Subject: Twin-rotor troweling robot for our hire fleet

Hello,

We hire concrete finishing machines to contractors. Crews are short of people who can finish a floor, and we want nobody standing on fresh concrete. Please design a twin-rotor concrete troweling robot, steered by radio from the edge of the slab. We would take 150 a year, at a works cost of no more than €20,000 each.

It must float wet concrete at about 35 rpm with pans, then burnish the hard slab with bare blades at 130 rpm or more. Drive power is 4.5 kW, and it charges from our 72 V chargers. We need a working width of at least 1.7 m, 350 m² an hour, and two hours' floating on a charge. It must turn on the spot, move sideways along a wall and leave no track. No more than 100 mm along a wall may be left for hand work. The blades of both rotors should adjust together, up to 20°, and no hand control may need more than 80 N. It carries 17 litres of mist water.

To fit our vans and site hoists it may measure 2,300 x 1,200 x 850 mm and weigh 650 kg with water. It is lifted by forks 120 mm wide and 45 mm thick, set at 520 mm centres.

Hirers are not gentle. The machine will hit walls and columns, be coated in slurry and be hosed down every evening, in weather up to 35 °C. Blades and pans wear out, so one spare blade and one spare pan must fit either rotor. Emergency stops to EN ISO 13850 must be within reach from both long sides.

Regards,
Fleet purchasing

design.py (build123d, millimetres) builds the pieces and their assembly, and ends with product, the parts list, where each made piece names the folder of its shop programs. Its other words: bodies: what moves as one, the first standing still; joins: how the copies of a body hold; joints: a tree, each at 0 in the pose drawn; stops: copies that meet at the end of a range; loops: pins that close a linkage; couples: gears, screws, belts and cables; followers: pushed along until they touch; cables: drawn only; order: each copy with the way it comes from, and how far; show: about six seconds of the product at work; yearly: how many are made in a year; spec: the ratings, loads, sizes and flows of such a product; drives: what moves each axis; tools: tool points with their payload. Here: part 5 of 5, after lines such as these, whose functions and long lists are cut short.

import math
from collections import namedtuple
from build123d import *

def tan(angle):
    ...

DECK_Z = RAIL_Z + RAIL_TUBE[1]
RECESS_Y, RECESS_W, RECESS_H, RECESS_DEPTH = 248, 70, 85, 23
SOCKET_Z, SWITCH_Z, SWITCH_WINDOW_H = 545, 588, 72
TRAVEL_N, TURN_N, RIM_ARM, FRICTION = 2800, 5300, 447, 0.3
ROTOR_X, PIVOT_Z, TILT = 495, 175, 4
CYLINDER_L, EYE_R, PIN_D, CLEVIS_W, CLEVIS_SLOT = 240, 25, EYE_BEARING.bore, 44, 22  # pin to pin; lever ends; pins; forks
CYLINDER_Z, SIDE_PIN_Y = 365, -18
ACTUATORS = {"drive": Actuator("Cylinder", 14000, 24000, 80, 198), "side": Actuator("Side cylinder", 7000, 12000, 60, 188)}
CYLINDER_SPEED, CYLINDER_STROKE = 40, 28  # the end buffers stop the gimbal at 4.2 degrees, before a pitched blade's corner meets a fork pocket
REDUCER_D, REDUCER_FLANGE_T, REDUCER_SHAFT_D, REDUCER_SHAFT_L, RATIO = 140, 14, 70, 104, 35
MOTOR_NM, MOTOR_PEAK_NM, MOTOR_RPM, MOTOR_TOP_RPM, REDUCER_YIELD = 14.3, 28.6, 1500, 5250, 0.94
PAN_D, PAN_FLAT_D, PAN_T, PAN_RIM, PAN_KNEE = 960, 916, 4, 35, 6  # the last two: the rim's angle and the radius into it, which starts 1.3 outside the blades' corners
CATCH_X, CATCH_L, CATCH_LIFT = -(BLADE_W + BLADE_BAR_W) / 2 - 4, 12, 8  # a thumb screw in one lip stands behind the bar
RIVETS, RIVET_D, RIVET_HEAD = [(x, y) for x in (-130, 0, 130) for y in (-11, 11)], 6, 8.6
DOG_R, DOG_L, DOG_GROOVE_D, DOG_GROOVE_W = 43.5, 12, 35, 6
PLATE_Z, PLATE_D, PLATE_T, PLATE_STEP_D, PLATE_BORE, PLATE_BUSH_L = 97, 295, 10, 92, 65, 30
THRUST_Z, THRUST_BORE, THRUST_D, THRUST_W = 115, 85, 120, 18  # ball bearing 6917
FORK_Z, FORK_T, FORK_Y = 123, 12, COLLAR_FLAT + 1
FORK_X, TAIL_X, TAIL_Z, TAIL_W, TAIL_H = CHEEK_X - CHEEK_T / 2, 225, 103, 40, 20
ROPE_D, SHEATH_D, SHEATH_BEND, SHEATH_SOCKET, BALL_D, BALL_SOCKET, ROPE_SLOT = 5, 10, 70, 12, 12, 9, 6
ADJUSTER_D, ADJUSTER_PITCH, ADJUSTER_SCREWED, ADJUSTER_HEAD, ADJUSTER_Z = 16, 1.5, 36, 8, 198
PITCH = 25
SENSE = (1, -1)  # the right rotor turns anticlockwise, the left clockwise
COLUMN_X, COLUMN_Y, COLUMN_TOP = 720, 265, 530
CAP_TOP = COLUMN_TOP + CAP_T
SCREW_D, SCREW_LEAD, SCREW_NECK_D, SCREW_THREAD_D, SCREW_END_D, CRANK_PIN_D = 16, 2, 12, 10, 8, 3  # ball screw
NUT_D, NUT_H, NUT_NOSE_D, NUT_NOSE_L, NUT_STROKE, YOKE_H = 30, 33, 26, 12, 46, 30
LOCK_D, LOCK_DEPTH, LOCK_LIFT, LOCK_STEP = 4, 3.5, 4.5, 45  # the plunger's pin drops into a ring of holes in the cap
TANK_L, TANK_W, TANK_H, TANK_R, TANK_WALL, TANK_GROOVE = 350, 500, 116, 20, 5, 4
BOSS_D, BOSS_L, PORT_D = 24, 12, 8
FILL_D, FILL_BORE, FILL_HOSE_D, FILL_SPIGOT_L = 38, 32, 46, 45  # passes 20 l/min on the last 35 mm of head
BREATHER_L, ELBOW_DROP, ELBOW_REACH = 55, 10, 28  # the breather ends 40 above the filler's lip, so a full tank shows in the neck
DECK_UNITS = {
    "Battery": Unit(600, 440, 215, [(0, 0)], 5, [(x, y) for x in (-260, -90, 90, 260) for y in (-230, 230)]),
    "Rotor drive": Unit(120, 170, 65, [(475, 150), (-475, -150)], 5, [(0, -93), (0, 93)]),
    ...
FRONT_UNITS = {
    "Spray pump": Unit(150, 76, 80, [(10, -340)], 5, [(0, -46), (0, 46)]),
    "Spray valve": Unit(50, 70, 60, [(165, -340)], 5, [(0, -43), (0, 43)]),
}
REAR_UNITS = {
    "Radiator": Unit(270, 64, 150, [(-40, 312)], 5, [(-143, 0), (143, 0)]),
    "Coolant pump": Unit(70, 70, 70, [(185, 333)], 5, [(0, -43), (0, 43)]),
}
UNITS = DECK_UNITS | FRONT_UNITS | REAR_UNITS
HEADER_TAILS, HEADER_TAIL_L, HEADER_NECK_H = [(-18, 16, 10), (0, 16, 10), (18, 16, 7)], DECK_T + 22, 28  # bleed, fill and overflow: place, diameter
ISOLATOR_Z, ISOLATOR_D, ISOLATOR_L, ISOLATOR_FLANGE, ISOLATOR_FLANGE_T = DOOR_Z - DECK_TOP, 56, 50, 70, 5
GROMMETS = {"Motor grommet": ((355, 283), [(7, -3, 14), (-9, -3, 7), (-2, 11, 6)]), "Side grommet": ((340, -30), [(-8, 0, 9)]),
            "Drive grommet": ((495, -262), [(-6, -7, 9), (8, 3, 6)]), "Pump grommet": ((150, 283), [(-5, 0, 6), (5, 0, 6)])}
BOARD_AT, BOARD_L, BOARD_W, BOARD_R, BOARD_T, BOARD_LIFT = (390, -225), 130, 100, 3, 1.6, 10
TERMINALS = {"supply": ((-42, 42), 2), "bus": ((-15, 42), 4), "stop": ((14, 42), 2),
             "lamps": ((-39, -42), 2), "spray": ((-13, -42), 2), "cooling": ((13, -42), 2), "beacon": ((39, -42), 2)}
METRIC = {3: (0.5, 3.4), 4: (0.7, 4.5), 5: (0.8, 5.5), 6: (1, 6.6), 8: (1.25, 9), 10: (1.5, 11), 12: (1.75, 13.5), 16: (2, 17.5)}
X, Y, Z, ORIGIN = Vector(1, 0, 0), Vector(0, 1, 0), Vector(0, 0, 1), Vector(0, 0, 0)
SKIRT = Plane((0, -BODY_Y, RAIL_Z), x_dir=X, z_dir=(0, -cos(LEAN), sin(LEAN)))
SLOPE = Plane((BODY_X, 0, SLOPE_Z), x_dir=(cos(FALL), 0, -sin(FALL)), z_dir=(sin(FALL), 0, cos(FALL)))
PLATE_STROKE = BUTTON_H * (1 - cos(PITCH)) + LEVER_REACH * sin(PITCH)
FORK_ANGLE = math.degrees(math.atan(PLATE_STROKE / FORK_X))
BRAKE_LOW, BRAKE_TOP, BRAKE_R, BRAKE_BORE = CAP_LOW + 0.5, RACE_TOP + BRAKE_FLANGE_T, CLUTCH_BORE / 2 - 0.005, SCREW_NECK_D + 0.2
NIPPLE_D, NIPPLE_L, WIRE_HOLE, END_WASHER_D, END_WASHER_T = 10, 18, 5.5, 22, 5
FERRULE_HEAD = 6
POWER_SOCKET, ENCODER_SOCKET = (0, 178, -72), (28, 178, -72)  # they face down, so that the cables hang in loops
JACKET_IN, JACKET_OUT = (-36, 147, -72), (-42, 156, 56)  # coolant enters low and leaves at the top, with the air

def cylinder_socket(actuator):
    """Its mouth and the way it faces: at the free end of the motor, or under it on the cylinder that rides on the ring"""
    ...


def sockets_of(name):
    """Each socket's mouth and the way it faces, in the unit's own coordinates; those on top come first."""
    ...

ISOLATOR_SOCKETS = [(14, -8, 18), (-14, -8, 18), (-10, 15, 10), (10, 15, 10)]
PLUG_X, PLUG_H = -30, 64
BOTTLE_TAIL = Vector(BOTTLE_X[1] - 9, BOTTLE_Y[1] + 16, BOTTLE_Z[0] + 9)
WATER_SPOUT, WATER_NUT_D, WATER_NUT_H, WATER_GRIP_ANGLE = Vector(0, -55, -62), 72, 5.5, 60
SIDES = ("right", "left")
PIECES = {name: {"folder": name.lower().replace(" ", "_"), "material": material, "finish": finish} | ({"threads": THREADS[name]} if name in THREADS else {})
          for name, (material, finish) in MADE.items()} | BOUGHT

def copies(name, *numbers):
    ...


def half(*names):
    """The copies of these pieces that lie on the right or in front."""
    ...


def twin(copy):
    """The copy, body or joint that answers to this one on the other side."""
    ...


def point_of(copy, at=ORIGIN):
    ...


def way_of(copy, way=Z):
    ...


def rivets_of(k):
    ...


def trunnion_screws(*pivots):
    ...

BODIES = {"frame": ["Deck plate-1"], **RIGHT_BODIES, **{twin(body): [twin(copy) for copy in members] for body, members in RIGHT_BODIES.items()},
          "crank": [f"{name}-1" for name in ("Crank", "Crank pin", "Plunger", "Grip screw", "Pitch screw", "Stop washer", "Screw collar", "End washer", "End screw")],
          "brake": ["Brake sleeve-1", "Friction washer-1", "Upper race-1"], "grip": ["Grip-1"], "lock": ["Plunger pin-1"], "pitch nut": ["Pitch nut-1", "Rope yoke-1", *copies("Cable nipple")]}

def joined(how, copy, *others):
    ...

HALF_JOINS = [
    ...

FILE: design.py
    *joined("press", "Spider hub-1", *half("Spindle", "Arm bush", "Hub cap")), *joined("press", "Pressure plate-1", *half("Plate bush", "Thrust inner ring")),
    *joined("press", "Thrust collar-1", *half("Thrust outer ring", "Collar pin")), *joined("weld", "Float pan-1", *half("Pan clip")),
    *[[rivet, f"Blade bar-{k // len(RIVETS) + 1}", "stake"] for k, rivet in enumerate(half("Blade rivet"))],
]
JOINS = [*HALF_JOINS, *[[twin(a), twin(b), how] for a, b, how in HALF_JOINS],
         *joined("weld", "Column shelf-1", "Chassis plate-2"), *joined("weld", "Column-1", "Column foot-1"),
         *joined("glue", "Beacon base-1", "Beacon dome-1"), *joined("weld", "Water tank-1", *copies("Tank boss"), "Tank spigot-1"),  # spin-welded
         *joined("press", "Crank pin-1", "Crank-1", "Pitch screw-1"), *joined("press", "Roller clutch-1", "Column cap-1")]

JOINTS, LOOPS, COUPLES, FOLLOWERS, STOPS, DRIVES = [], [], [], [], [], []


def joint(name, kind, on, moves, at, axis, span=None, **words):
    JOINTS.append({"name": name, "type": kind, "on": on, "moves": moves, "at": at, "axis": axis} | ({"range": span} if span else {}) | words)


PAN_TURN, PAN_DROP, CATCH_OPEN = 20, 90, 360 * CATCH_LIFT / METRIC[6][0]
DOOR_SWING = (113, 117)  # the right door ends at the pitch column, the left at the hood's edge
PANS_OFF = {f"{side} {move}": value for side in SIDES for move, value in (("catch", CATCH_OPEN), ("pan.turn", -PAN_TURN), ("pan.slide", PAN_DROP))}
for k, (side, way, sense) in enumerate(zip(SIDES, (1, -1), SENSE)):
    own = lambda copy: twin(copy) if k else copy
    ring, cradle, rotor, centre = f"{side} ring", f"{side} cradle", f"{side} rotor", Vector(way * ROTOR_X, 0, PIVOT_Z)
    joint(f"{side} drive tilt", "hinge", "frame", ring, centre, way * Y, [-TILT, TILT])
    joint(f"{side} side tilt", "hinge", ring, cradle, centre, X, [-TILT, TILT])
    joint(f"{side} spin", "hinge", cradle, rotor, centre, sense * Z)
    joint(f"{side} motor", "hinge", cradle, f"{side} motor", point_of(own("Motor rotor-1")), way * Y)
    COUPLES.append({"follows": f"{side} motor", "drive": f"{side} spin", "ratio": RATIO, "between": [own("Reducer input-1"), own("Reducer output-1")], "unit": True})
    DRIVES.append({"joint": f"{side} spin", "by": [own("Motor stator-1"), own("Motor rotor-1")], "rated": round(MOTOR_NM * RATIO * REDUCER_YIELD),
                   "peak": round(MOTOR_PEAK_NM * RATIO * REDUCER_YIELD), "speed": round(6 * MOTOR_RPM / RATIO), "top_speed": 6 * MOTOR_TOP_RPM / RATIO, "brake": False})
    for tilt, base, lever in (("drive", "frame", ring), ("side", ring, cradle)):
        actuator = ACTUATORS[tilt]
        case, rod, arm = own(f"{actuator.name}-1"), own(f"{actuator.name} rod-1"), CYLINDER_Z - PIVOT_Z
        joint(f"{side} {tilt} cylinder", "hinge", base, f"{side} {tilt} cylinder", point_of(case), way_of(case, Y))
        joint(f"{side} {tilt} rod", "slide", f"{side} {tilt} cylinder", f"{side} {tilt} rod", point_of(case, X * 150), way_of(case, X),
              [-CYLINDER_STROKE / 2, CYLINDER_STROKE / 2])
        LOOPS.append({"between": [f"{side} {tilt} rod", lever], "at": point_of(rod, X * CYLINDER_L), "axis": way_of(rod, Y)})
        DRIVES.append({"joint": f"{side} {tilt} tilt", "by": [case, rod], "rated": actuator.rated * arm / 1000, "peak": actuator.peak * arm / 1000,
                       "speed": round(math.degrees(CYLINDER_SPEED / arm)), "brake": True})
    # The machine stands in its pans; with its catch screw backed off, a pan is turned out of its clips and drops off once the machine is lifted
    joint(f"{side} pan", "turn-slide", rotor, f"{side} pan", Vector(way * ROTOR_X, 0, PAN_T), -Z, {"turn": [-PAN_TURN, 0], "slide": [0, PAN_DROP]},
          about=-sense * Z, after={f"{side} catch": CATCH_OPEN, f"{side} pan.turn": -PAN_TURN}, comes_out=True, holds_by="load")
    joint(f"{side} catch", "screw", f"{side} pan", f"{side} catch", point_of(own("Catch screw-1")), Z, [0, CATCH_OPEN], pitch=METRIC[6][0],
          holds_by=[own("Catch screw-1"), own("Pan clip-1")])
    joint(f"{side} fork", "hinge", cradle, f"{side} fork", Vector(way * (ROTOR_X + FORK_X), 0, FORK_Z), -way * Y, [0, FORK_ANGLE])
    # The plate is free to turn on its bush, so the crowns of the adjusting bolts roll on it as the levers swing
    joint(f"{side} plate", "turn-slide", rotor, f"{side} plate", Vector(way * ROTOR_X, 0, PLATE_Z), -Z, {"turn": [0, 360], "slide": [0, PLATE_STROKE]})
    joint(f"{side} collar", "slide", cradle, f"{side} collar", Vector(way * ROTOR_X, 0, THRUST_Z), -Z, [0, PLATE_STROKE])
    LOOPS.append({"between": [f"{side} collar", f"{side} plate"], "at": Vector(way * ROTOR_X, 0, THRUST_Z + THRUST_W / 2), "axis": Z})
    LOOPS.append({"between": [f"{side} fork", f"{side} collar"], "type": "slot", "at": Vector(way * ROTOR_X, 0, FORK_Z), "axis": Y, "along": X})
    # The rope lifts the tail by the sine of the fork's angle; the ratio is taken as even
    COUPLES.append({"follows": f"{side} fork", "drive": "pitch nut", "ratio": FORK_ANGLE / NUT_STROKE, "cable": True})
    for n in (1, 2, 3, 4):
        arm = own(f"Blade arm-{n}")
        joint(f"{side} blade {n}", "hinge", rotor, f"{side} arm {n}", point_of(arm, Z * DOG_R), sense * way_of(arm), [0, PITCH], holds_by="load")
        FOLLOWERS.append({"joint": f"{side} blade {n}", "between": [own(f"Adjusting bolt-{n}"), own("Pressure plate-1")], "pushed": True})
    joint(f"{side} latch", "hinge", f"{side} door", f"{side} latch", point_of(own("Latch handle-1")), way * X, [0, 90], holds_by=[own("Latch cam-1"), own("Door jamb-1")])
    joint(f"{side} door", "hinge", "frame", f"{side} door", point_of(own("Door rod-1")), way * Z, [0, DOOR_SWING[k]], after={f"{side} latch": 90}, holds_by="hand")
# The load brake holds the crank while it is wound; the plunger's pin then locks it against shaking, at every eighth of a turn
joint("crank", "hinge", "frame", "crank", Vector(COLUMN_X, COLUMN_Y, CAP_TOP), -Z, [0, 360 * NUT_STROKE / SCREW_LEAD], after=PANS_OFF | {"lock": LOCK_LIFT},
      holds_by=["Plunger pin-1", "Column cap-1"])
# The brake's sleeve goes round with the crank toward more pitch, and stands in its clutch while the crank slips back on it
joint("brake", "hinge", "crank", "brake", Vector(COLUMN_X, COLUMN_Y, BRAKE_TOP), Z)
joint("lock", "slide", "crank", "lock", point_of("Plunger-1"), Z, [0, LOCK_LIFT], holds_by=["Plunger pin-1", "Plunger-1"])
joint("grip", "hinge", "crank", "grip", point_of("Grip-1"), Z)
joint("pitch nut", "slide", "frame", "pitch nut", point_of("Pitch nut-1"), Z, [0, NUT_STROKE])
COUPLES.append({"follows": "pitch nut", "drive": "crank", "ratio": SCREW_LEAD / 360, "between": ["Pitch nut-1", "Pitch screw-1"], "unit": True})
STOPS += [{"joint": "pitch nut", "at": 0, "between": ["Pitch nut-1", "End washer-1"]}, {"joint": "pitch nut", "at": NUT_STROKE, "between": ["Rope yoke-1", "Column cap-1"]}]


def put(members, way=None, travel=0, **words):
    members = [members] if isinstance(members, str) else members
    return [{"put": members} | ({"from": way, "travel": travel} if way else {}) | words]


def each(members, way, travel):
    """One after the other, for copies that touch."""
    return [step for member in members for step in put(member, way, travel)]


def axially(members, travel, own_way=Z):
    """Each copy comes along its own axis; those that come the same way share a step."""
    ways = {}
    for member in members:
        ways.setdefault(tuple(round(v, 4) + 0.0 for v in way_of(member, own_way)), []).append(member)
    return [step for way, same in ways.items() for step in put(same, Vector(way), travel)]


def group(name, *steps):
    return [{"group": name, "steps": [step for part in steps for step in part]}]


def turned_round(steps):
    """The same steps on the other side."""
    other = lambda way: Vector(-way.X, -way.Y, way.Z)
    change = {"put": lambda members: [twin(member) for member in members], "group": twin, "steps": turned_round, "from": other,
              "path": lambda path: [other(move) for move in path]}
    return [{word: change.get(word, lambda same: same)(value) for word, value in step.items()} for step in steps]


def twice(*parts):
    steps = [step for part in parts for step in part]
    return steps + turned_round(steps)


def drive_unit(k):
    """Gimbal, spindle, reducer and motor of the right (0) or left (1) side, built aside."""
    side, way = SIDES[k], (1, -1)[k]
    own = lambda name, *numbers: [twin(copy) if k else copy for copy in (copies(name, *numbers) if numbers else half(name))]
    pivots = lambda *numbers: [step for n in numbers for step in axially(own("Pivot bearing", n) + own("Pivot ball", n), 20)]
    eye_bearing = lambda n: put(own("Eye bearing", n) + own("Eye ball", n), way * (X if n > 2 else -Y), 20)
    trunnions = lambda *numbers: [*axially(own("Trunnion shim", *numbers), 5), *axially(own("Trunnion", *numbers), 55),
                                  *axially(own("Flange screw", *trunnion_screws(*numbers)), 30)]
    return [
        *group(f"{side} ring", put(own("Ring side")), put(own("Ring end") + own("Ring outrigger"), Z, 70), put(own("Ring lever"), -way * Y, 30),
               pivots(1, 2), eye_bearing(2), eye_bearing(3)),
        *group(f"{side} cradle", put(own("Cradle plate")), put(own("Inner cheek") + own("Outer cheek"), -Z, 20), put(own("Cradle mast"), Z, 20),
               pivots(3, 4), eye_bearing(4)),
        *group(f"{side} spindle", put(own("Spindle")), put(own("Taper cone", 1) + own("Taper cup", 1), Z, 180), put(own("Spindle housing"), Z, 190),
               put(own("Shaft seal"), -Z, 120), put(own("Taper cone", 2) + own("Taper cup", 2), Z, 115), put(own("Lock nut"), Z, 95), axially(own("Drive key"), 15)),
        *group(f"{side} unit", put(f"@{side} ring"), put(f"@{side} cradle", Z, 130), trunnions(3, 4), put(f"@{side} spindle", Z, 215),
               put(own("Reducer case") + own("Reducer output") + own("Reducer input"), Z, 80), axially(own("Reducer screw"), 45),
               put(own("Motor stator") + own("Motor rotor"), way * Y, 60), axially(own("Motor screw"), 230)),
        *eye_bearing(1), *put(f"@{side} unit", path=[-Z * 10, way * X * 222, Z * 24, way * X * 20, Z * 440]), *trunnions(1, 2),
        *[step for actuator in ACTUATORS.values() for step in put(own(actuator.name) + own(f"{actuator.name} rod"), Z, 120)],
        *[step for pin in own("Clevis pin") for step in put(pin, path=[way_of(pin, -Z) * 51, Z * 120])], *axially(own("Pin clip"), 15, -X)]


def rotor_steps(k):
    """Fork, pressure plate and spider, from below."""
    side = SIDES[k]
    own = lambda name, *numbers: [twin(copy) if k else copy for copy in (copies(name, *numbers) if numbers else half(name))]
    arms = [step for n in (1, 2, 3, 4) for step in [
        *group(f"{side} blade {n}", put(own("Blade", n)), put(own("Blade bar", n), Z, 10), put(own("Blade rivet", *rivets_of(n)), -Z, 25)),
        *group(f"{side} lever {n}", put(own("Adjusting bolt", n)), put(own("Adjusting nut", n), -Z, 30), put(own("Lift lever", n), -Z, 25)),
        *group(f"{side} arm {n}", put(own("Blade arm", n)), put(f"@{side} lever {n}", -way_of(own("Blade arm", n)[0]), 95), axially(own("Lever set screw", n), 12),
               put(f"@{side} blade {n}", -Z, 10), axially(own("Blade bolt", n) + own("Tip bolt", n), 50))]]
    return [
        *group(f"{side} adjuster", put(own("Cable adjuster")), put(own("Adjuster nut"), Z, 30)), *put(f"@{side} adjuster", -Z, 20),
        *group(f"{side} fork", put(own("Fork bar")), put(own("Fork arm"), Z, 30)),
        # the bearing is pressed into the collar by its outer ring, then onto the plate by its inner ring, with a sleeve through the collar's lip
        *group(f"{side} collar", put(own("Thrust collar")), axially(own("Collar pin"), 20), put(own("Thrust outer ring") + own("Thrust inner ring"), -Z, 25)),
        *group(f"{side} plate", put(own("Pressure plate")), put(own("Plate bush"), Z, 35), put(f"@{side} collar", Z, 25)),
        *group(f"{side} pitch gear", put(f"@{side} fork"), put(f"@{side} plate", way_of(own("Fork bar")[0], -X), 90)),
        *put(f"@{side} pitch gear", -Z, 120), *axially(own("Fork screw"), 50), *put(own("Cable ball"), -Z, 14), *axially(own("Hub key"), 15), *arms,
        *group(f"{side} spider", put(own("Spider hub")), axially(own("Arm bush"), 55), axially(own("Grease nipple"), 8),
               *[put(f"@{side} arm {n}", way_of(own("Blade arm", n)[0]), 70) for n in (1, 2, 3, 4)], axially(own("Dog screw"), 18)),
        *put(f"@{side} spider", -Z, 70), *put(own("Hub retainer"), -Z, 15), *put(own("Hub screw"), -Z, 45), *put(own("Hub cap"), -Z, 12)]


def pan_steps(k):
    side, pan = SIDES[k], f"Float pan-{k + 1}"
    return [*group(f"{side} pan", put(pan), put(copies("Pan clip", *range(8 * k + 1, 8 * k + 9)), Z, 10)),
            *put(f"@{side} pan", -Z, 40, turn={"at": point_of(pan), "axis": SENSE[k] * Z, "angle": PAN_TURN}), *put(f"Catch screw-{k + 1}", Z, 15)]


def door_steps(k):
    side, out = SIDES[k - 1], way_of(f"Door-{k}", -Z)
    return [*group(f"{side} door", put(f"Door-{k}"), put(f"Door gasket-{k}", -out, 20), put([f"Latch body-{k}", f"Latch handle-{k}"], out, 40),
                   put(f"Latch nut-{k}", -out, 40)),
            *put(f"Door washer-{k}", Z, 5), *put(f"@{side} door", out, 40), *put(f"Door rod-{k}", -Z, 190),
            *put(copies("Door clip", 2 * k - 1, 2 * k), Y, 40),
            *[step for name in ("Latch cam", "Cam washer", "Cam screw") for step in put(f"{name}-{k}", path=[-out * 30, -Z * 130])]]


DRIVE_SCREWS = copies("Unit screw")[len(UNITS["Battery"].screws):][:2 * len(UNITS["Rotor drive"].screws)]
# Cables and hoses are laid before the panels go on; the pitch ropes are hooked into the yoke before it goes down the column
ORDER = [
    # the frame is welded in a jig from the guard up
    *put("Guard side-1"), *each(["Guard corner-1", "Guard end-1", "Guard corner-2", "Guard side-2", "Guard corner-3", "Guard end-2", "Guard corner-4"], Z, 20),
    *put(copies("Fork pocket"), Z, 20), *twice(put(half("Pocket mouth"), -Y, 50)), *put(copies("Chassis plate"), Z, 20), *put(copies("Anchor packer"), Z, 65),
    *put(copies("Cylinder anchor"), Z, 65), *put(["Pump shelf-1", "Radiator shelf-1", "Column shelf-1"], Z, 20), *put(copies("Sill") + copies("Upright"), Z, 20), *put(copies("Post"), Z, 30),
    *put(copies("Stub") + copies("Hinge knuckle"), Z, 10), *twice(put(half("Nozzle tab"), -Y, 20)),
    *each([*copies("Deck rail"), *copies("Deck end rail"), *copies("Deck bearer")], Z, 30), *put(copies("Lamp bracket"), -Z, 10),
    *each([*copies("Band"), *copies("End band")], Z, 35), *put(copies("Hood sleeve") + copies("Hood pin"), Z, 55), *put(copies("Strut"), Z, 40),
    *twice(put("Slope rail-1", SLOPE.z_dir, 20), put(half("Rung"), SLOPE.z_dir, 20), put(half("Corner panel"), -Y, 20), put(half("Right brace", "Left brace"), -Y, 40),
           put(copies("Panel tab", 1, 2, 4), SKIRT.z_dir, 15), put("Panel tab-3", -Y, 15), put(copies("Panel tab", 9, 10, 11, 12), Y, 10),
           put(copies("Panel tab", 5, 6, 7, 8), SLOPE.z_dir, 10)),
    *twice(put(half("Nozzle"), -Y, 30), *[put([f"Lamp-{k}", f"Lamp lens-{k}"], -Y, 60) for k in (1, 2)], put(half("Lamp screw"), -Y, 50)), *axially(copies("Hose grommet"), 22),
    *drive_unit(0), *drive_unit(1), *rotor_steps(0), *rotor_steps(1),
    *group("column tube", put("Column foot-1"), put("Column-1", Z, 10), put(copies("Cable ferrule"), -Z, 20)),
    *group("cap", put("Column cap-1"), put("Roller clutch-1", -Z, 30), put(["Lower race-1", "Upper race-1"], Z, 15), put("Brake sleeve-1", Z, 50)),
    *group("pitch screw", put(["Pitch screw-1", "Pitch nut-1"]), put("Rope yoke-1", Z, 160), put(copies("Cable nipple"), Z, 20), put("Stop washer-1", Z, 85),
           put("@cap", Z, 85), put("Friction washer-1", Z, 40), put("Screw collar-1", Z, 40), put("End washer-1", -Z, 5), put("End screw-1", -Z, 20)),
    *put("@column tube", Z, 60), *axially(copies("Foot screw"), 18), *put("@pitch screw", Z, 170), *axially(copies("Cap screw"), 12),
    *group("tank", put("Water tank-1"), axially([*copies("Tank boss"), "Tank spigot-1"], 10), axially(["Outlet elbow-1", "Drain plug-1", "Breather-1"], 10)),
    *put("@tank", path=[Z * 5, X * 22, Z * 270]), *put(copies("Tank strap"), Z, 250), *axially(copies("Strap screw"), 15),
    *put([f"{name}-1" for name in FRONT_UNITS], path=[Z * 55, -Y * 280]), *put([f"{name}-1" for name in REAR_UNITS], path=[Z * 55, Y * 280]),
    *put(copies("Shelf screw", 1, 2, 3, 4), path=[Z * 110, -Y * 280]), *put(copies("Shelf screw", 5, 6, 7, 8), path=[Z * 110, Y * 280]),
    *group("deck", put("Deck plate-1"), put(copies("Rotor drive"), Z, 15), axially(DRIVE_SCREWS, 14), axially(copies("Coolant elbow"), 10)),
    *put("@deck", Z, 60), *axially(copies("Deck screw"), 18), *put([copy for name in GROMMETS for copy in copies(name)], Z, 15),
    *put(["Hood socket-1", "Hood plug-1"], Z, 40), *put([copy for name in DECK_UNITS if name not in ("Hood socket", "Rotor drive") for copy in copies(name)], Z, 40),
    *axially([screw for screw in copies("Unit screw") if screw not in DRIVE_SCREWS] + copies("Standoff"), 14), *put("Pressure cap-1", Z, 30),
    *axially(["Isolator-1"], 62), *axially(copies("Isolator screw"), 12),
    *put("Controller board-1", Z, 20), *axially(copies("Cover post"), 10), *put("Board cover-1", Z, 10), *axially(copies("Board screw"), 10),
    *group("right slope", put("Right slope-1"), axially(["Filler neck-1"], 15), axially(["Recovery bottle-1"], 15, -Z), axially(["Coolant cap-1"], 80)),
    *group("left slope", put("Left slope-1"), axially(["Water neck-1"], 40, -Z), axially(["Water neck nut-1"], 40), axially(["Water cap-1"], 30)),
    *put("@right slope", Z, 330), *put("@left slope", Z, 330),
    *axially(copies("Slope screw"), 12),
    *put("Crank-1", Z, 30), *put("Crank pin-1", -Y, 25), *put(["Plunger-1", "Plunger pin-1"], Z, 25), *put("Grip-1", Z, 10), *put("Grip screw-1", Z, 60),
    *twice(group("right jamb", put("Door jamb-1"), each(half("Door coaming"), X, 10))),
    *group("hood", put("Hood wrapper-1"), twice(put(half("Door ledge", "Recess box"), -X, 30), put(half("Door stile"), -X, 30), put("@right jamb", -X, 30)),
           twice(put("Hood side-1", -Y, 10)), put(copies("Hood flange"), -Z, 15), put(copies("End flange"), -Z, 15),
           door_steps(1), door_steps(2), put(["Beacon base-1", "Beacon dome-1"], Z, 20),
           put([*copies("Stop button"), "Antenna-1"], Z, 45), axially(["Charging socket-1", "Main switch-1"], 50), axially(copies("Panel nut"), 42)),
    *put("Hood gasket-1", Z, 230), *put("@hood", Z, 260), *put(copies("Hood washer"), -Z, 10), *twice(put(half("Hood screw"), path=[-Z * 75, -Y * 200])),
    *twice(group("right skirt", put("Skirt-1"), put(half("Hinge eye"), -SKIRT.z_dir, 10)), put("@right skirt", SKIRT.z_dir, 30),
           put("Hinge pin-1", X, 105), put("Hinge pin-2", -X, 105)),
    *axially(copies("Skirt screw"), 12), *pan_steps(0), *pan_steps(1),
]


# ======== Cables and hoses

def cable(d, finish, *corners, bend=0):
    """Straight runs from corner to corner, bent to 3.1 diameters unless a radius is given. A corner is a point on the frame, or (body, point)."""
    corners = [(corner[0], Vector(corner[1])) if isinstance(tuple(corner)[0], str) else ("frame", Vector(corner)) for corner in corners]
    ways = [(b[1] - a[1]).normalized() for a, b in zip(corners, corners[1:])]
    through = [[*corners[0], ways[0]]]
    for (body, point), before, after in zip(corners[1:], ways, ways[1:]):
        reach = (bend or 3.1 * d) * tan(before.get_angle(after) / 2)
        through += [[body, point - before * reach, before], [body, point + after * reach, after]] if reach > 0.1 else [[body, point, before]]
    return {"d": d, "finish": finish, "through": through + [[*corners[-1], ways[-1]]]}


def other_side(run):
    flip = lambda v: Vector(-v.X, -v.Y, v.Z)
    return run | {"through": [[twin(body), flip(point), flip(way)] for body, point, way in run["through"]]}


def port(copy, k):
    return point_of(copy, sockets_of(copy.rpartition("-")[0])[k][0])


def up(point, z):
    """From a socket that faces up or down to the height of its run."""
    return [point, (point.X, point.Y, z)]


def down(point, z):
    return up(point, z)[::-1]


def terminal(name, z, shift=0):
    """Out of one of the board's terminals, and up to the height of its run."""
    (x, y), _ = TERMINALS[name]
    mouth = point_of("Controller board-1", Vector(x + shift, y, BOARD_T + 4))
    return [mouth, *up(mouth + Y * math.copysign(24, y), z)]


def jumper(d, finish, start, end, z, *plan):
    """From one socket on the deck to another at height z, by way of the plan's corners."""
    return cable(d, finish, *(up(start, z) if isinstance(start, Vector) else start), *[(x, y, z) for x, y in plan],
                 *(down(end, z) if isinstance(end, Vector) else end[::-1]))


def through_deck(grommet, k, high, low):
    """Straight down through the k-th bore of a grommet."""
    x, y, _ = GROMMETS[grommet.rpartition("-")[0]][1][k]
    at = point_of(grommet, Vector(x, y))
    return [(at.X, at.Y, high), (at.X, at.Y, DECK_Z), (at.X, at.Y, low)]


def slack_loop(d, finish, start, high, grommet, k, end):
    """Through the deck and on down, round a hanging half circle, and up into a socket that faces down on a tilting body."""
    drop = through_deck(grommet, k, high, DECK_Z)[:2]
    body, socket = end
    plug = socket - Z * d
    foot = Vector(*drop[0][:2], plug.Z)
    across = plug - foot
    run = cable(d, finish, *up(start, high), *drop)
    run["through"] += [[body, foot, -Z], [body, foot + across / 2 - Z * across.length / 2, across.normalized()], [body, plug, Z], [body, socket, Z]]
    return run


def battery_lead(k, x):
    mouth = port("Battery-1", k)
    return [mouth, (x, mouth.Y, mouth.Z)]


def on_motor(copy, at):
    return ("right cradle" if copy.endswith("1") else "left cradle", point_of(copy, Vector(at)))


def lamp_lead(k, grommet, bore, z):
    """From height z down through the deck, and along under the deck rail to the lamp."""
    socket, drop = point_of(f"Lamp-{k}", Vector(0, 44, 18)), through_deck(grommet, bore, z, 378)
    return [*drop, (drop[0][0], socket.Y, 378), *down(socket, 378)]


def isolator_lead(k, x):
    """Out of one of the isolator's terminals, straight back to x."""
    mouth = point_of("Isolator-1", Vector(*ISOLATOR_SOCKETS[k][:2], -ISOLATOR_L - 8))
    return [mouth, (x, mouth.Y, mouth.Z)]


def drive_hose(k, x, z):
    """From the k-th elbow of the rotor drives along under the deck to x, and down to z."""
    tail, out = (point_of(f"Coolant elbow-{k}", Vector(0, ELBOW_REACH + more, ELBOW_DROP)) for more in (0, 16))
    return [tail, out, (x, out.Y, out.Z), (x, out.Y, z)]


def header_hose(k, z):
    return up(point_of("Header tank-1", Vector(*HEADER_TAILS[k][:2], -HEADER_TAIL_L)), z)


def hood_lead(x, y, z):
    """Out of the hood plug's gland, and up to the height of its run."""
    return up(point_of("Hood plug-1", Vector(x, y, PLUG_H)), z)


def nozzle_lead(k):
    tail = point_of(f"Nozzle-{k}", -Z * 24)
    return [(tail.X, math.copysign(405, tail.Y), 200), (tail.X, math.copysign(405, tail.Y), tail.Z), tail]


def stem(copy, length, shift=0):
    return point_of(copy, Vector(shift, 0, -length))


def bowden(k, low, *run):
    """The PTFE-lined sheath from the ferrule's socket to the adjuster's, and the rope in it from the yoke to the fork."""
    cradle, start = f"{SIDES[k - 1]} cradle", point_of(f"Cable ferrule-{k}", Z * FERRULE_HEAD)
    end = point_of(f"Cable adjuster-{k}", Z * (SHEATH_SOCKET - ADJUSTER_SCREWED))
    high = end.Z + SHEATH_SOCKET + SHEATH_BEND + 1
    sheath = cable(SHEATH_D, BLACK, *up(start, low), *run, (*run[-1][:2], high), (cradle, (end.X, 0, high)), (cradle, end), bend=SHEATH_BEND)
    rope = [["pitch nut", point_of(f"Cable nipple-{k}", Z * NIPPLE_L), -Z], *sheath["through"], [cradle, point_of(f"Cable adjuster-{k}", Z * ADJUSTER_HEAD), -Z],
            [f"{SIDES[k - 1]} fork", point_of(f"Cable ball-{k}"), -Z]]
    return [sheath, {"d": ROPE_D, "finish": "steel", "through": rope}]


RED, BLACK, POWER, BUS, SAFE, WATER, COOLANT = "red rubber", "black rubber", "#e8701a rubber", "#7a3fa0 rubber", "#e0c020 rubber", "#2f7fd0 rubber", "#1c1c1c rubber"
FRONT_LANE, REAR_LANE, SIDE_LANE = -240, 240, 322  # runs beside the battery
OVERFLOW = point_of("Recovery bottle-1", BOTTLE_TAIL)
SPOUT, SPIGOT = point_of("Water neck-1", WATER_SPOUT), point_of("Tank spigot-1", Z * FILL_SPIGOT_L)
ELBOW = point_of("Outlet elbow-1", Vector(0, ELBOW_REACH, ELBOW_DROP))
IN, ON = -3 * X, 3 * X  # where a plug takes two cables: the one that comes, and the one that goes on

# Hose clips and the cable ties along frame and deck are not drawn
# The supply floats against the frame. Only the battery's main leads are single; every other cable holds all its cores.
# All the hood's leads run through one plug behind the left door, so the hood comes off wired.
# Rails:
#   72 V, 120 A rated, 240 A for seconds, 200 A fused: battery plus, fuse, isolator, contactor, distribution block, in 50 mm2; minus runs straight to the block.
#   72 V, 50 A, 63 A fused: charging socket, two-pole charge relay, charge fuse, battery, in 10 mm2. The socket is dead until the battery's board
#     finds the charger's pilot and closes the relay, whose break contact then holds the stop circuit open.
#   72 V, 5 A: the battery's fused auxiliary outlet, the isolator's second pole, main switch, converter. With the isolator off, hood and all rails are dead.
#   24 V, 12.5 A: converter to the controller board (8 A) and the safety relay; the board passes 1 A on along the CAN cable.
# Loads:
#   Rotor motors, 40 A rated, 80 A for seconds (33 A in travel, 62 A in a turn on the spot): one rotor drive each, 10 mm2 from the block and to the motor, and a screened encoder cable.
#   Drive-tilt cylinders, 13 A rated, 26 A peak, and side-tilt cylinders, 7 and 14 A: one tilt drive each, 2.5 mm2; one hybrid cable carries motor, brake, encoder and limit switches.
#   Receiver, attitude sensor, the drives' logic and the battery's board: one four-core chain of 24 V and CAN from the controller board.
#   Four lamps 3 A, spray pump and valve 1.9 A, coolant pump and fans 1.3 A, beacon 0.1 A: low-side switches on the board, two-core cables.
# Stop circuit, in two channels:
#   Both stop buttons, the charge relay and the receiver's stop contacts lie in series on the safety relay.
#   It drops the contactor, whose mirror contact it watches, and takes safe torque off on all six drives. The board only reads its state.
#   Only the start button on the handset resets it, through the receiver's start contact.
RIGHT_CABLES = [
    slack_loop(14, POWER, port("Rotor drive-1", 3), 560, "Motor grommet-1", 0, on_motor("Motor stator-1", POWER_SOCKET)),
    slack_loop(7, BLACK, port("Rotor drive-1", 4), 530, "Motor grommet-1", 1, on_motor("Motor stator-1", ENCODER_SOCKET)),
    cable(9, POWER, *up(port("Tilt drive-2", 0), 520), *through_deck("Drive grommet-1", 0, 520, CYLINDER_Z),
          *[("right drive cylinder", point_of("Cylinder-1", cylinder_socket(ACTUATORS["drive"])[0] + X * out)) for out in (42, 0)]),
    slack_loop(9, POWER, port("Tilt drive-1", 0), 518, "Side grommet-1", 0,
               ("right side cylinder", point_of("Side cylinder-1", cylinder_socket(ACTUATORS["side"])[0]))),
    jumper(6, BUS, port("Tilt drive-1", 3), port("Tilt drive-2", 2), 505), jumper(6, BUS, port("Tilt drive-2", 3), port("Rotor drive-1", 1), 526, (430, -30), (430, 60)),
    jumper(5, SAFE, port("Tilt drive-1", 4) + ON, port("Tilt drive-2", 4) + IN, 502), jumper(5, SAFE, port("Tilt drive-2", 4) + ON, port("Rotor drive-1", 5), 518, (418, -45), (418, 100)),
    cable(12, COOLANT, *drive_hose(2, 335, 185), on_motor("Motor stator-1", Vector(JACKET_IN) - Z * 55), on_motor("Motor stator-1", JACKET_IN)),
]
CABLES = [
    *RIGHT_CABLES, *[other_side(run) for run in RIGHT_CABLES],
    # 72 V
    cable(13, RED, *battery_lead(3, -350), port("Fuse-1", 0)), cable(13, RED, *up(port("Fuse-1", 1), 542), (-380, 110, 542), *isolator_lead(0, -380)[::-1]),
    cable(13, RED, *isolator_lead(1, -398), *down(port("Contactor-1", 2), 560)), jumper(13, RED, port("Contactor-1", 0), port("Distribution block-1", 0), 550),
    cable(13, BLACK, *battery_lead(4, -350), (-350, 286, 575), *down(port("Distribution block-1", 1), 575)),
    jumper(14, RED, port("Distribution block-1", 7), port("Rotor drive-1", 0), 585, (150, 305), (330, 286)),
    jumper(14, RED, port("Distribution block-1", 2), port("Rotor drive-2", 0), 592, (-390, 286), (-390, -60)),
    *[jumper(8, RED, port("Distribution block-1", 7 - k), port(f"Tilt drive-{k}", 1), 548 + 10 * k, (-140, REAR_LANE), (SIDE_LANE, REAR_LANE), (SIDE_LANE, -75)) for k in (1, 2)],
    *[jumper(8, RED, port("Distribution block-1", k), port(f"Tilt drive-{k}", 1), 576 + 10 * k, (-380 - 15 * k, 286)) for k in (3, 4)],
    cable(12, BLACK, *battery_lead(0, -352), port("Charge fuse-1", 1)), jumper(12, BLACK, port("Charge fuse-1", 0), port("Charge relay-1", 3), 530),
    jumper(12, BLACK, port("Charge relay-1", 0), port("Hood socket-1", 4), 543), cable(6, BLACK, *battery_lead(5, -335), *down(port("Charge relay-1", 2), 575)),
    cable(6, RED, *battery_lead(2, -375), *isolator_lead(2, -375)[::-1]),
    cable(6, RED, *isolator_lead(3, -405), (-405, -200, 575), *down(port("Hood socket-1", 0) + IN, 575)),
    jumper(6, RED, port("Hood socket-1", 0) + ON, port("Converter-1", 0), 545, (-395, -200), (-SIDE_LANE, -20), (-SIDE_LANE, REAR_LANE), (-100, REAR_LANE)),
    # 24 V and the stop circuit
    jumper(7, RED, port("Converter-1", 2), terminal("supply", 520), 520, (100, REAR_LANE), (SIDE_LANE - 10, REAR_LANE), (SIDE_LANE - 10, -100)),
    jumper(6, RED, port("Converter-1", 1), port("Safety relay-1", 3), 548, (80, REAR_LANE), (SIDE_LANE - 10, REAR_LANE), (SIDE_LANE - 10, FRONT_LANE)),
    jumper(5, SAFE, port("Safety relay-1", 1), port("Hood socket-1", 5), 555, (100, -310), (-360, -310)),
    jumper(5, SAFE, port("Hood socket-1", 2), port("Charge relay-1", 1) + IN, 510),
    jumper(5, SAFE, port("Charge relay-1", 1) + ON, port("Receiver-1", 2), 580, (-315, FRONT_LANE), (SIDE_LANE - 10, FRONT_LANE), (SIDE_LANE - 10, 100)),
    jumper(5, SAFE, port("Receiver-1", 0), port("Safety relay-1", 4), 540, (SIDE_LANE, FRONT_LANE - 10)),
    jumper(5, SAFE, port("Receiver-1", 4), port("Safety relay-1", 5), 532, (SIDE_LANE, 100), (SIDE_LANE, FRONT_LANE - 20)),
    jumper(5, SAFE, port("Safety relay-1", 0), port("Contactor-1", 1), 528, (100, FRONT_LANE), (10 - SIDE_LANE, FRONT_LANE), (10 - SIDE_LANE, 275)),
    jumper(5, SAFE, terminal("stop", 528), port("Safety relay-1", 7), 528, (SIDE_LANE + 20, -286)),
    jumper(5, SAFE, port("Safety relay-1", 6), port("Tilt drive-1", 4) + IN, 547, (SIDE_LANE + 10, -275), (385, -15)),
    jumper(5, SAFE, port("Safety relay-1", 2), port("Tilt drive-3", 4) - IN, 562, (120, FRONT_LANE), (-380, FRONT_LANE), (-372, 15)),
    # CAN and radio
    jumper(6, BUS, terminal("bus", 530), port("Tilt drive-1", 2), 530, (380, -98)), jumper(6, BUS, port("Rotor drive-1", 2), port("Receiver-1", 1) + ON, 526),
    jumper(6, BUS, port("Receiver-1", 1) + IN, port("Attitude sensor-1", 1), 495, (SIDE_LANE - 10, 100), (SIDE_LANE - 10, FRONT_LANE), (80, FRONT_LANE)),
    jumper(6, BUS, port("Attitude sensor-1", 0), port("Rotor drive-2", 2), 553, (-380, FRONT_LANE)),
    cable(6, BUS, *up(port("Tilt drive-3", 2), 510), (-345, port("Battery-1", 1).Y, 510), *battery_lead(1, -345)[::-1]),
    jumper(4, BLACK, port("Receiver-1", 3), port("Hood socket-1", 1), 590, (SIDE_LANE + 20, -315), (-400, -315)),
    # in the hood: charging socket, main switch, stop buttons, antenna, beacon
    cable(12, BLACK, *hood_lead(0, 7, 600), (-440, -200, 672), (440, RECESS_Y, 672), (440, RECESS_Y, SOCKET_Z), stem("Charging socket-1", 24)),
    cable(6, RED, *hood_lead(-10, 1, 600), (-520, -240, 630), (-495, RECESS_Y, 630), (-495, RECESS_Y, SWITCH_Z), stem("Main switch-1", 24)),
    cable(5, SAFE, *hood_lead(10, 0, 570), *down(stem("Stop button-2", 40, 4), 625)),
    cable(5, SAFE, *up(stem("Stop button-2", 40, -4), 625), (-420, -280, 625), (-360, -240, 660), (300, 280, 660), (420, 280, 625), *down(stem("Stop button-1", 40), 625)),
    cable(4, BLACK, *hood_lead(-7, -8, 610), (-530, -260, 650), *down(stem("Antenna-1", 16), 650)),
    cable(5, BLACK, *hood_lead(2, -9, 590), (-470, -330, 645), (400, -330, 645), *down(stem("Beacon base-1", 16), 645)),
    # beacon, lamps, pumps and fans
    jumper(5, BLACK, terminal("beacon", 570), port("Hood socket-1", 3), 570, (380, -322), (-390, -322)),
    cable(6, BLACK, *terminal("lamps", 490, 3), (385, -316, 490), (503, -316, 490), *lamp_lead(1, "Drive grommet-1", 1, 490)),
    cable(6, BLACK, *terminal("lamps", 510, 1), (290, -322, 510), (-300, -322, 510), *lamp_lead(2, "Motor grommet-2", 2, 510)),
    cable(6, BLACK, *terminal("lamps", 649, -1), (-380, 262, 649), (-440, 262, 610), *lamp_lead(3, "Drive grommet-2", 1, 610)),
    cable(6, BLACK, *terminal("lamps", 600, -3), *lamp_lead(4, "Motor grommet-1", 2, 600)),
    *[cable(6, BLACK, *terminal("spray", z, shift), (340, -322, z), (-100, -322, z), *through_deck("Pump grommet-2", bore, z, low), *down(port(copy, k), low))
      for copy, k, bore, z, low, shift in (("Spray pump-1", 0, 1, 530, 295, -3), ("Spray valve-1", 2, 0, 520, 310, 3))],
    *[cable(6, BLACK, *terminal("cooling", z, shift), (375, 0, z), (375, 260, z), (200, 260, z), *through_deck("Pump grommet-1", bore, z, 345), *down(port(copy, k), 345))
      for copy, k, bore, z, shift in (("Radiator-1", 1, 0, 620, -3), ("Coolant pump-1", 0, 1, 610, 3))],
    # blade pitch
    *bowden(1, 118, (590, 153, 118)), *bowden(2, 101, (430, 212, 157), (-586, 212, 157)),
    # spray water: filler, tank, pump, valve, nozzles
    cable(FILL_HOSE_D, WATER, SPOUT, (SPOUT.X, SPIGOT.Y, SPOUT.Z), SPIGOT - X * 40, SPIGOT, bend=3 * FILL_HOSE_D),

    cable(14, WATER, ELBOW, (ELBOW.X, -340, 198), port("Spray pump-1", 1)), cable(14, WATER, port("Spray pump-1", 2), port("Spray valve-1", 5)),
    cable(8, WATER, *up(port("Spray valve-1", 0), 274), (280, -405, 200), *nozzle_lead(1)),
    cable(8, WATER, *up(port("Spray valve-1", 1), 268), (90, -405, 268), (-300, -405, 200), *nozzle_lead(2)),
    *[cable(8, WATER, *up(port("Spray valve-1", k), z + 82), (x, -275, z + 82), (x, -275, z), (x, 428, z), (way * 300, 428, 195), *nozzle_lead(n))
      for k, n, x, z, way in ((3, 3, 106, 186, -1), (4, 4, 114, 177, 1))],
    # coolant: the pump drives right drive, right motor, left drive and left motor in turn, fast enough to sweep their air into the radiator's top tank.
    # From there one hose takes it up to the header tank, and one falls back. The loop is filled at the header tank, and topped up through the recovery bottle
    cable(12, COOLANT, port("Radiator-1", 2), port("Coolant pump-1", 1)),
    cable(12, COOLANT, port("Coolant pump-1", 2), port("Coolant pump-1", 2) + X * 70, *drive_hose(1, 265, 260)[::-1]),
    cable(12, COOLANT, on_motor("Motor stator-1", JACKET_OUT), (300, 261, 368), (280, 185, 198), (60, 185, 198), (0, 185, 181), (0, -198, 181), (-262, -198, 181),
          *drive_hose(3, -265, 250)[::-1]),
    cable(12, COOLANT, on_motor("Motor stator-2", JACKET_OUT), (-300, -261, 368), (-290, -180, 181), (-110, -180, 181), (-110, 185, 181), (-262, 185, 181), (-262, 312, 230),
          (-262, 312, 362), *down(port("Radiator-1", 0), 362)),
    *[cable(12, COOLANT, *header_hose(k, inlet.Z), inlet) for k, inlet in enumerate((port("Radiator-1", 4), port("Radiator-1", 3)))],
    cable(8, COOLANT, *header_hose(2, 345), (345, 328, 345), (405, 328, 394), (560, 328, 394), (598, 280, 350), (598, 130, 330), OVERFLOW + Y * 18, OVERFLOW),
]

STEER, FLOATING = 2.5, 240  # the lean of ordinary work, and the rotors' degrees a second on wet concrete


def working(second, drive=(0, 0), side=0):
    tilts = {f"{name} drive tilt": angle for name, angle in zip(SIDES, drive)} | {f"{name} side tilt": side * way for name, way in zip(SIDES, (1, -1))}
    return {"move": {f"{name} spin": FLOATING * second for name in SIDES} | tilts, "seconds": 1, "steady": True}


product = {
    "name": "Twin-rotor concrete troweling robot",
    "yearly": 150,
    "pieces": PIECES,
    "bodies": BODIES,
    "joins": JOINS,
    "joints": JOINTS,
    "stops": STOPS,
    "loops": LOOPS,
    "couples": COUPLES,
    "followers": FOLLOWERS,
    "drives": DRIVES,
    "tools": [*[{"on": pan, "at": point_of(pan), "payload_kg": 0} for pan in copies("Float pan")],
              {"on": "Water tank-1", "at": point_of("Water tank-1", Z * TANK_H / 2), "payload_kg": 17}],
    "cables": CABLES,
    "order": ORDER,
    "show": [{"light": True, "seconds": 0.4}, working(1), working(2, (STEER, STEER)), working(3, (-STEER, -STEER)), working(4, (STEER, -STEER)),
             working(5, side=STEER), working(6)],
    "spec": {"size": [1980, 1080, 750], "grams": 520000, "volts": 72, "watts": 4500,
             # Spin and drive tilt as in a turn on the spot, side tilt as in crabbing; 58 N on the crank gives the nut's rated pull
             "loads": [{"joint": f"{side} {axis}", "newton_metres": round(newtons * arm / 1000)} for side in SIDES for axis, newtons, arm in (
                 ("spin", FRICTION * TURN_N, PAN_FLAT_D / 2), ("drive tilt", TURN_N, RIM_ARM), ("side tilt", TRAVEL_N, RIM_ARM))],
             "work": [{"drive": "crank", "by": "hand", "out": "pitch nut", "travel": NUT_STROKE, "newtons": 7200}],
             "flows": [{"of": "water", "bar": 0.01, "in": SPIGOT + X * 3, "out": ELBOW + Y * 3, "bore": PORT_D}]},
}
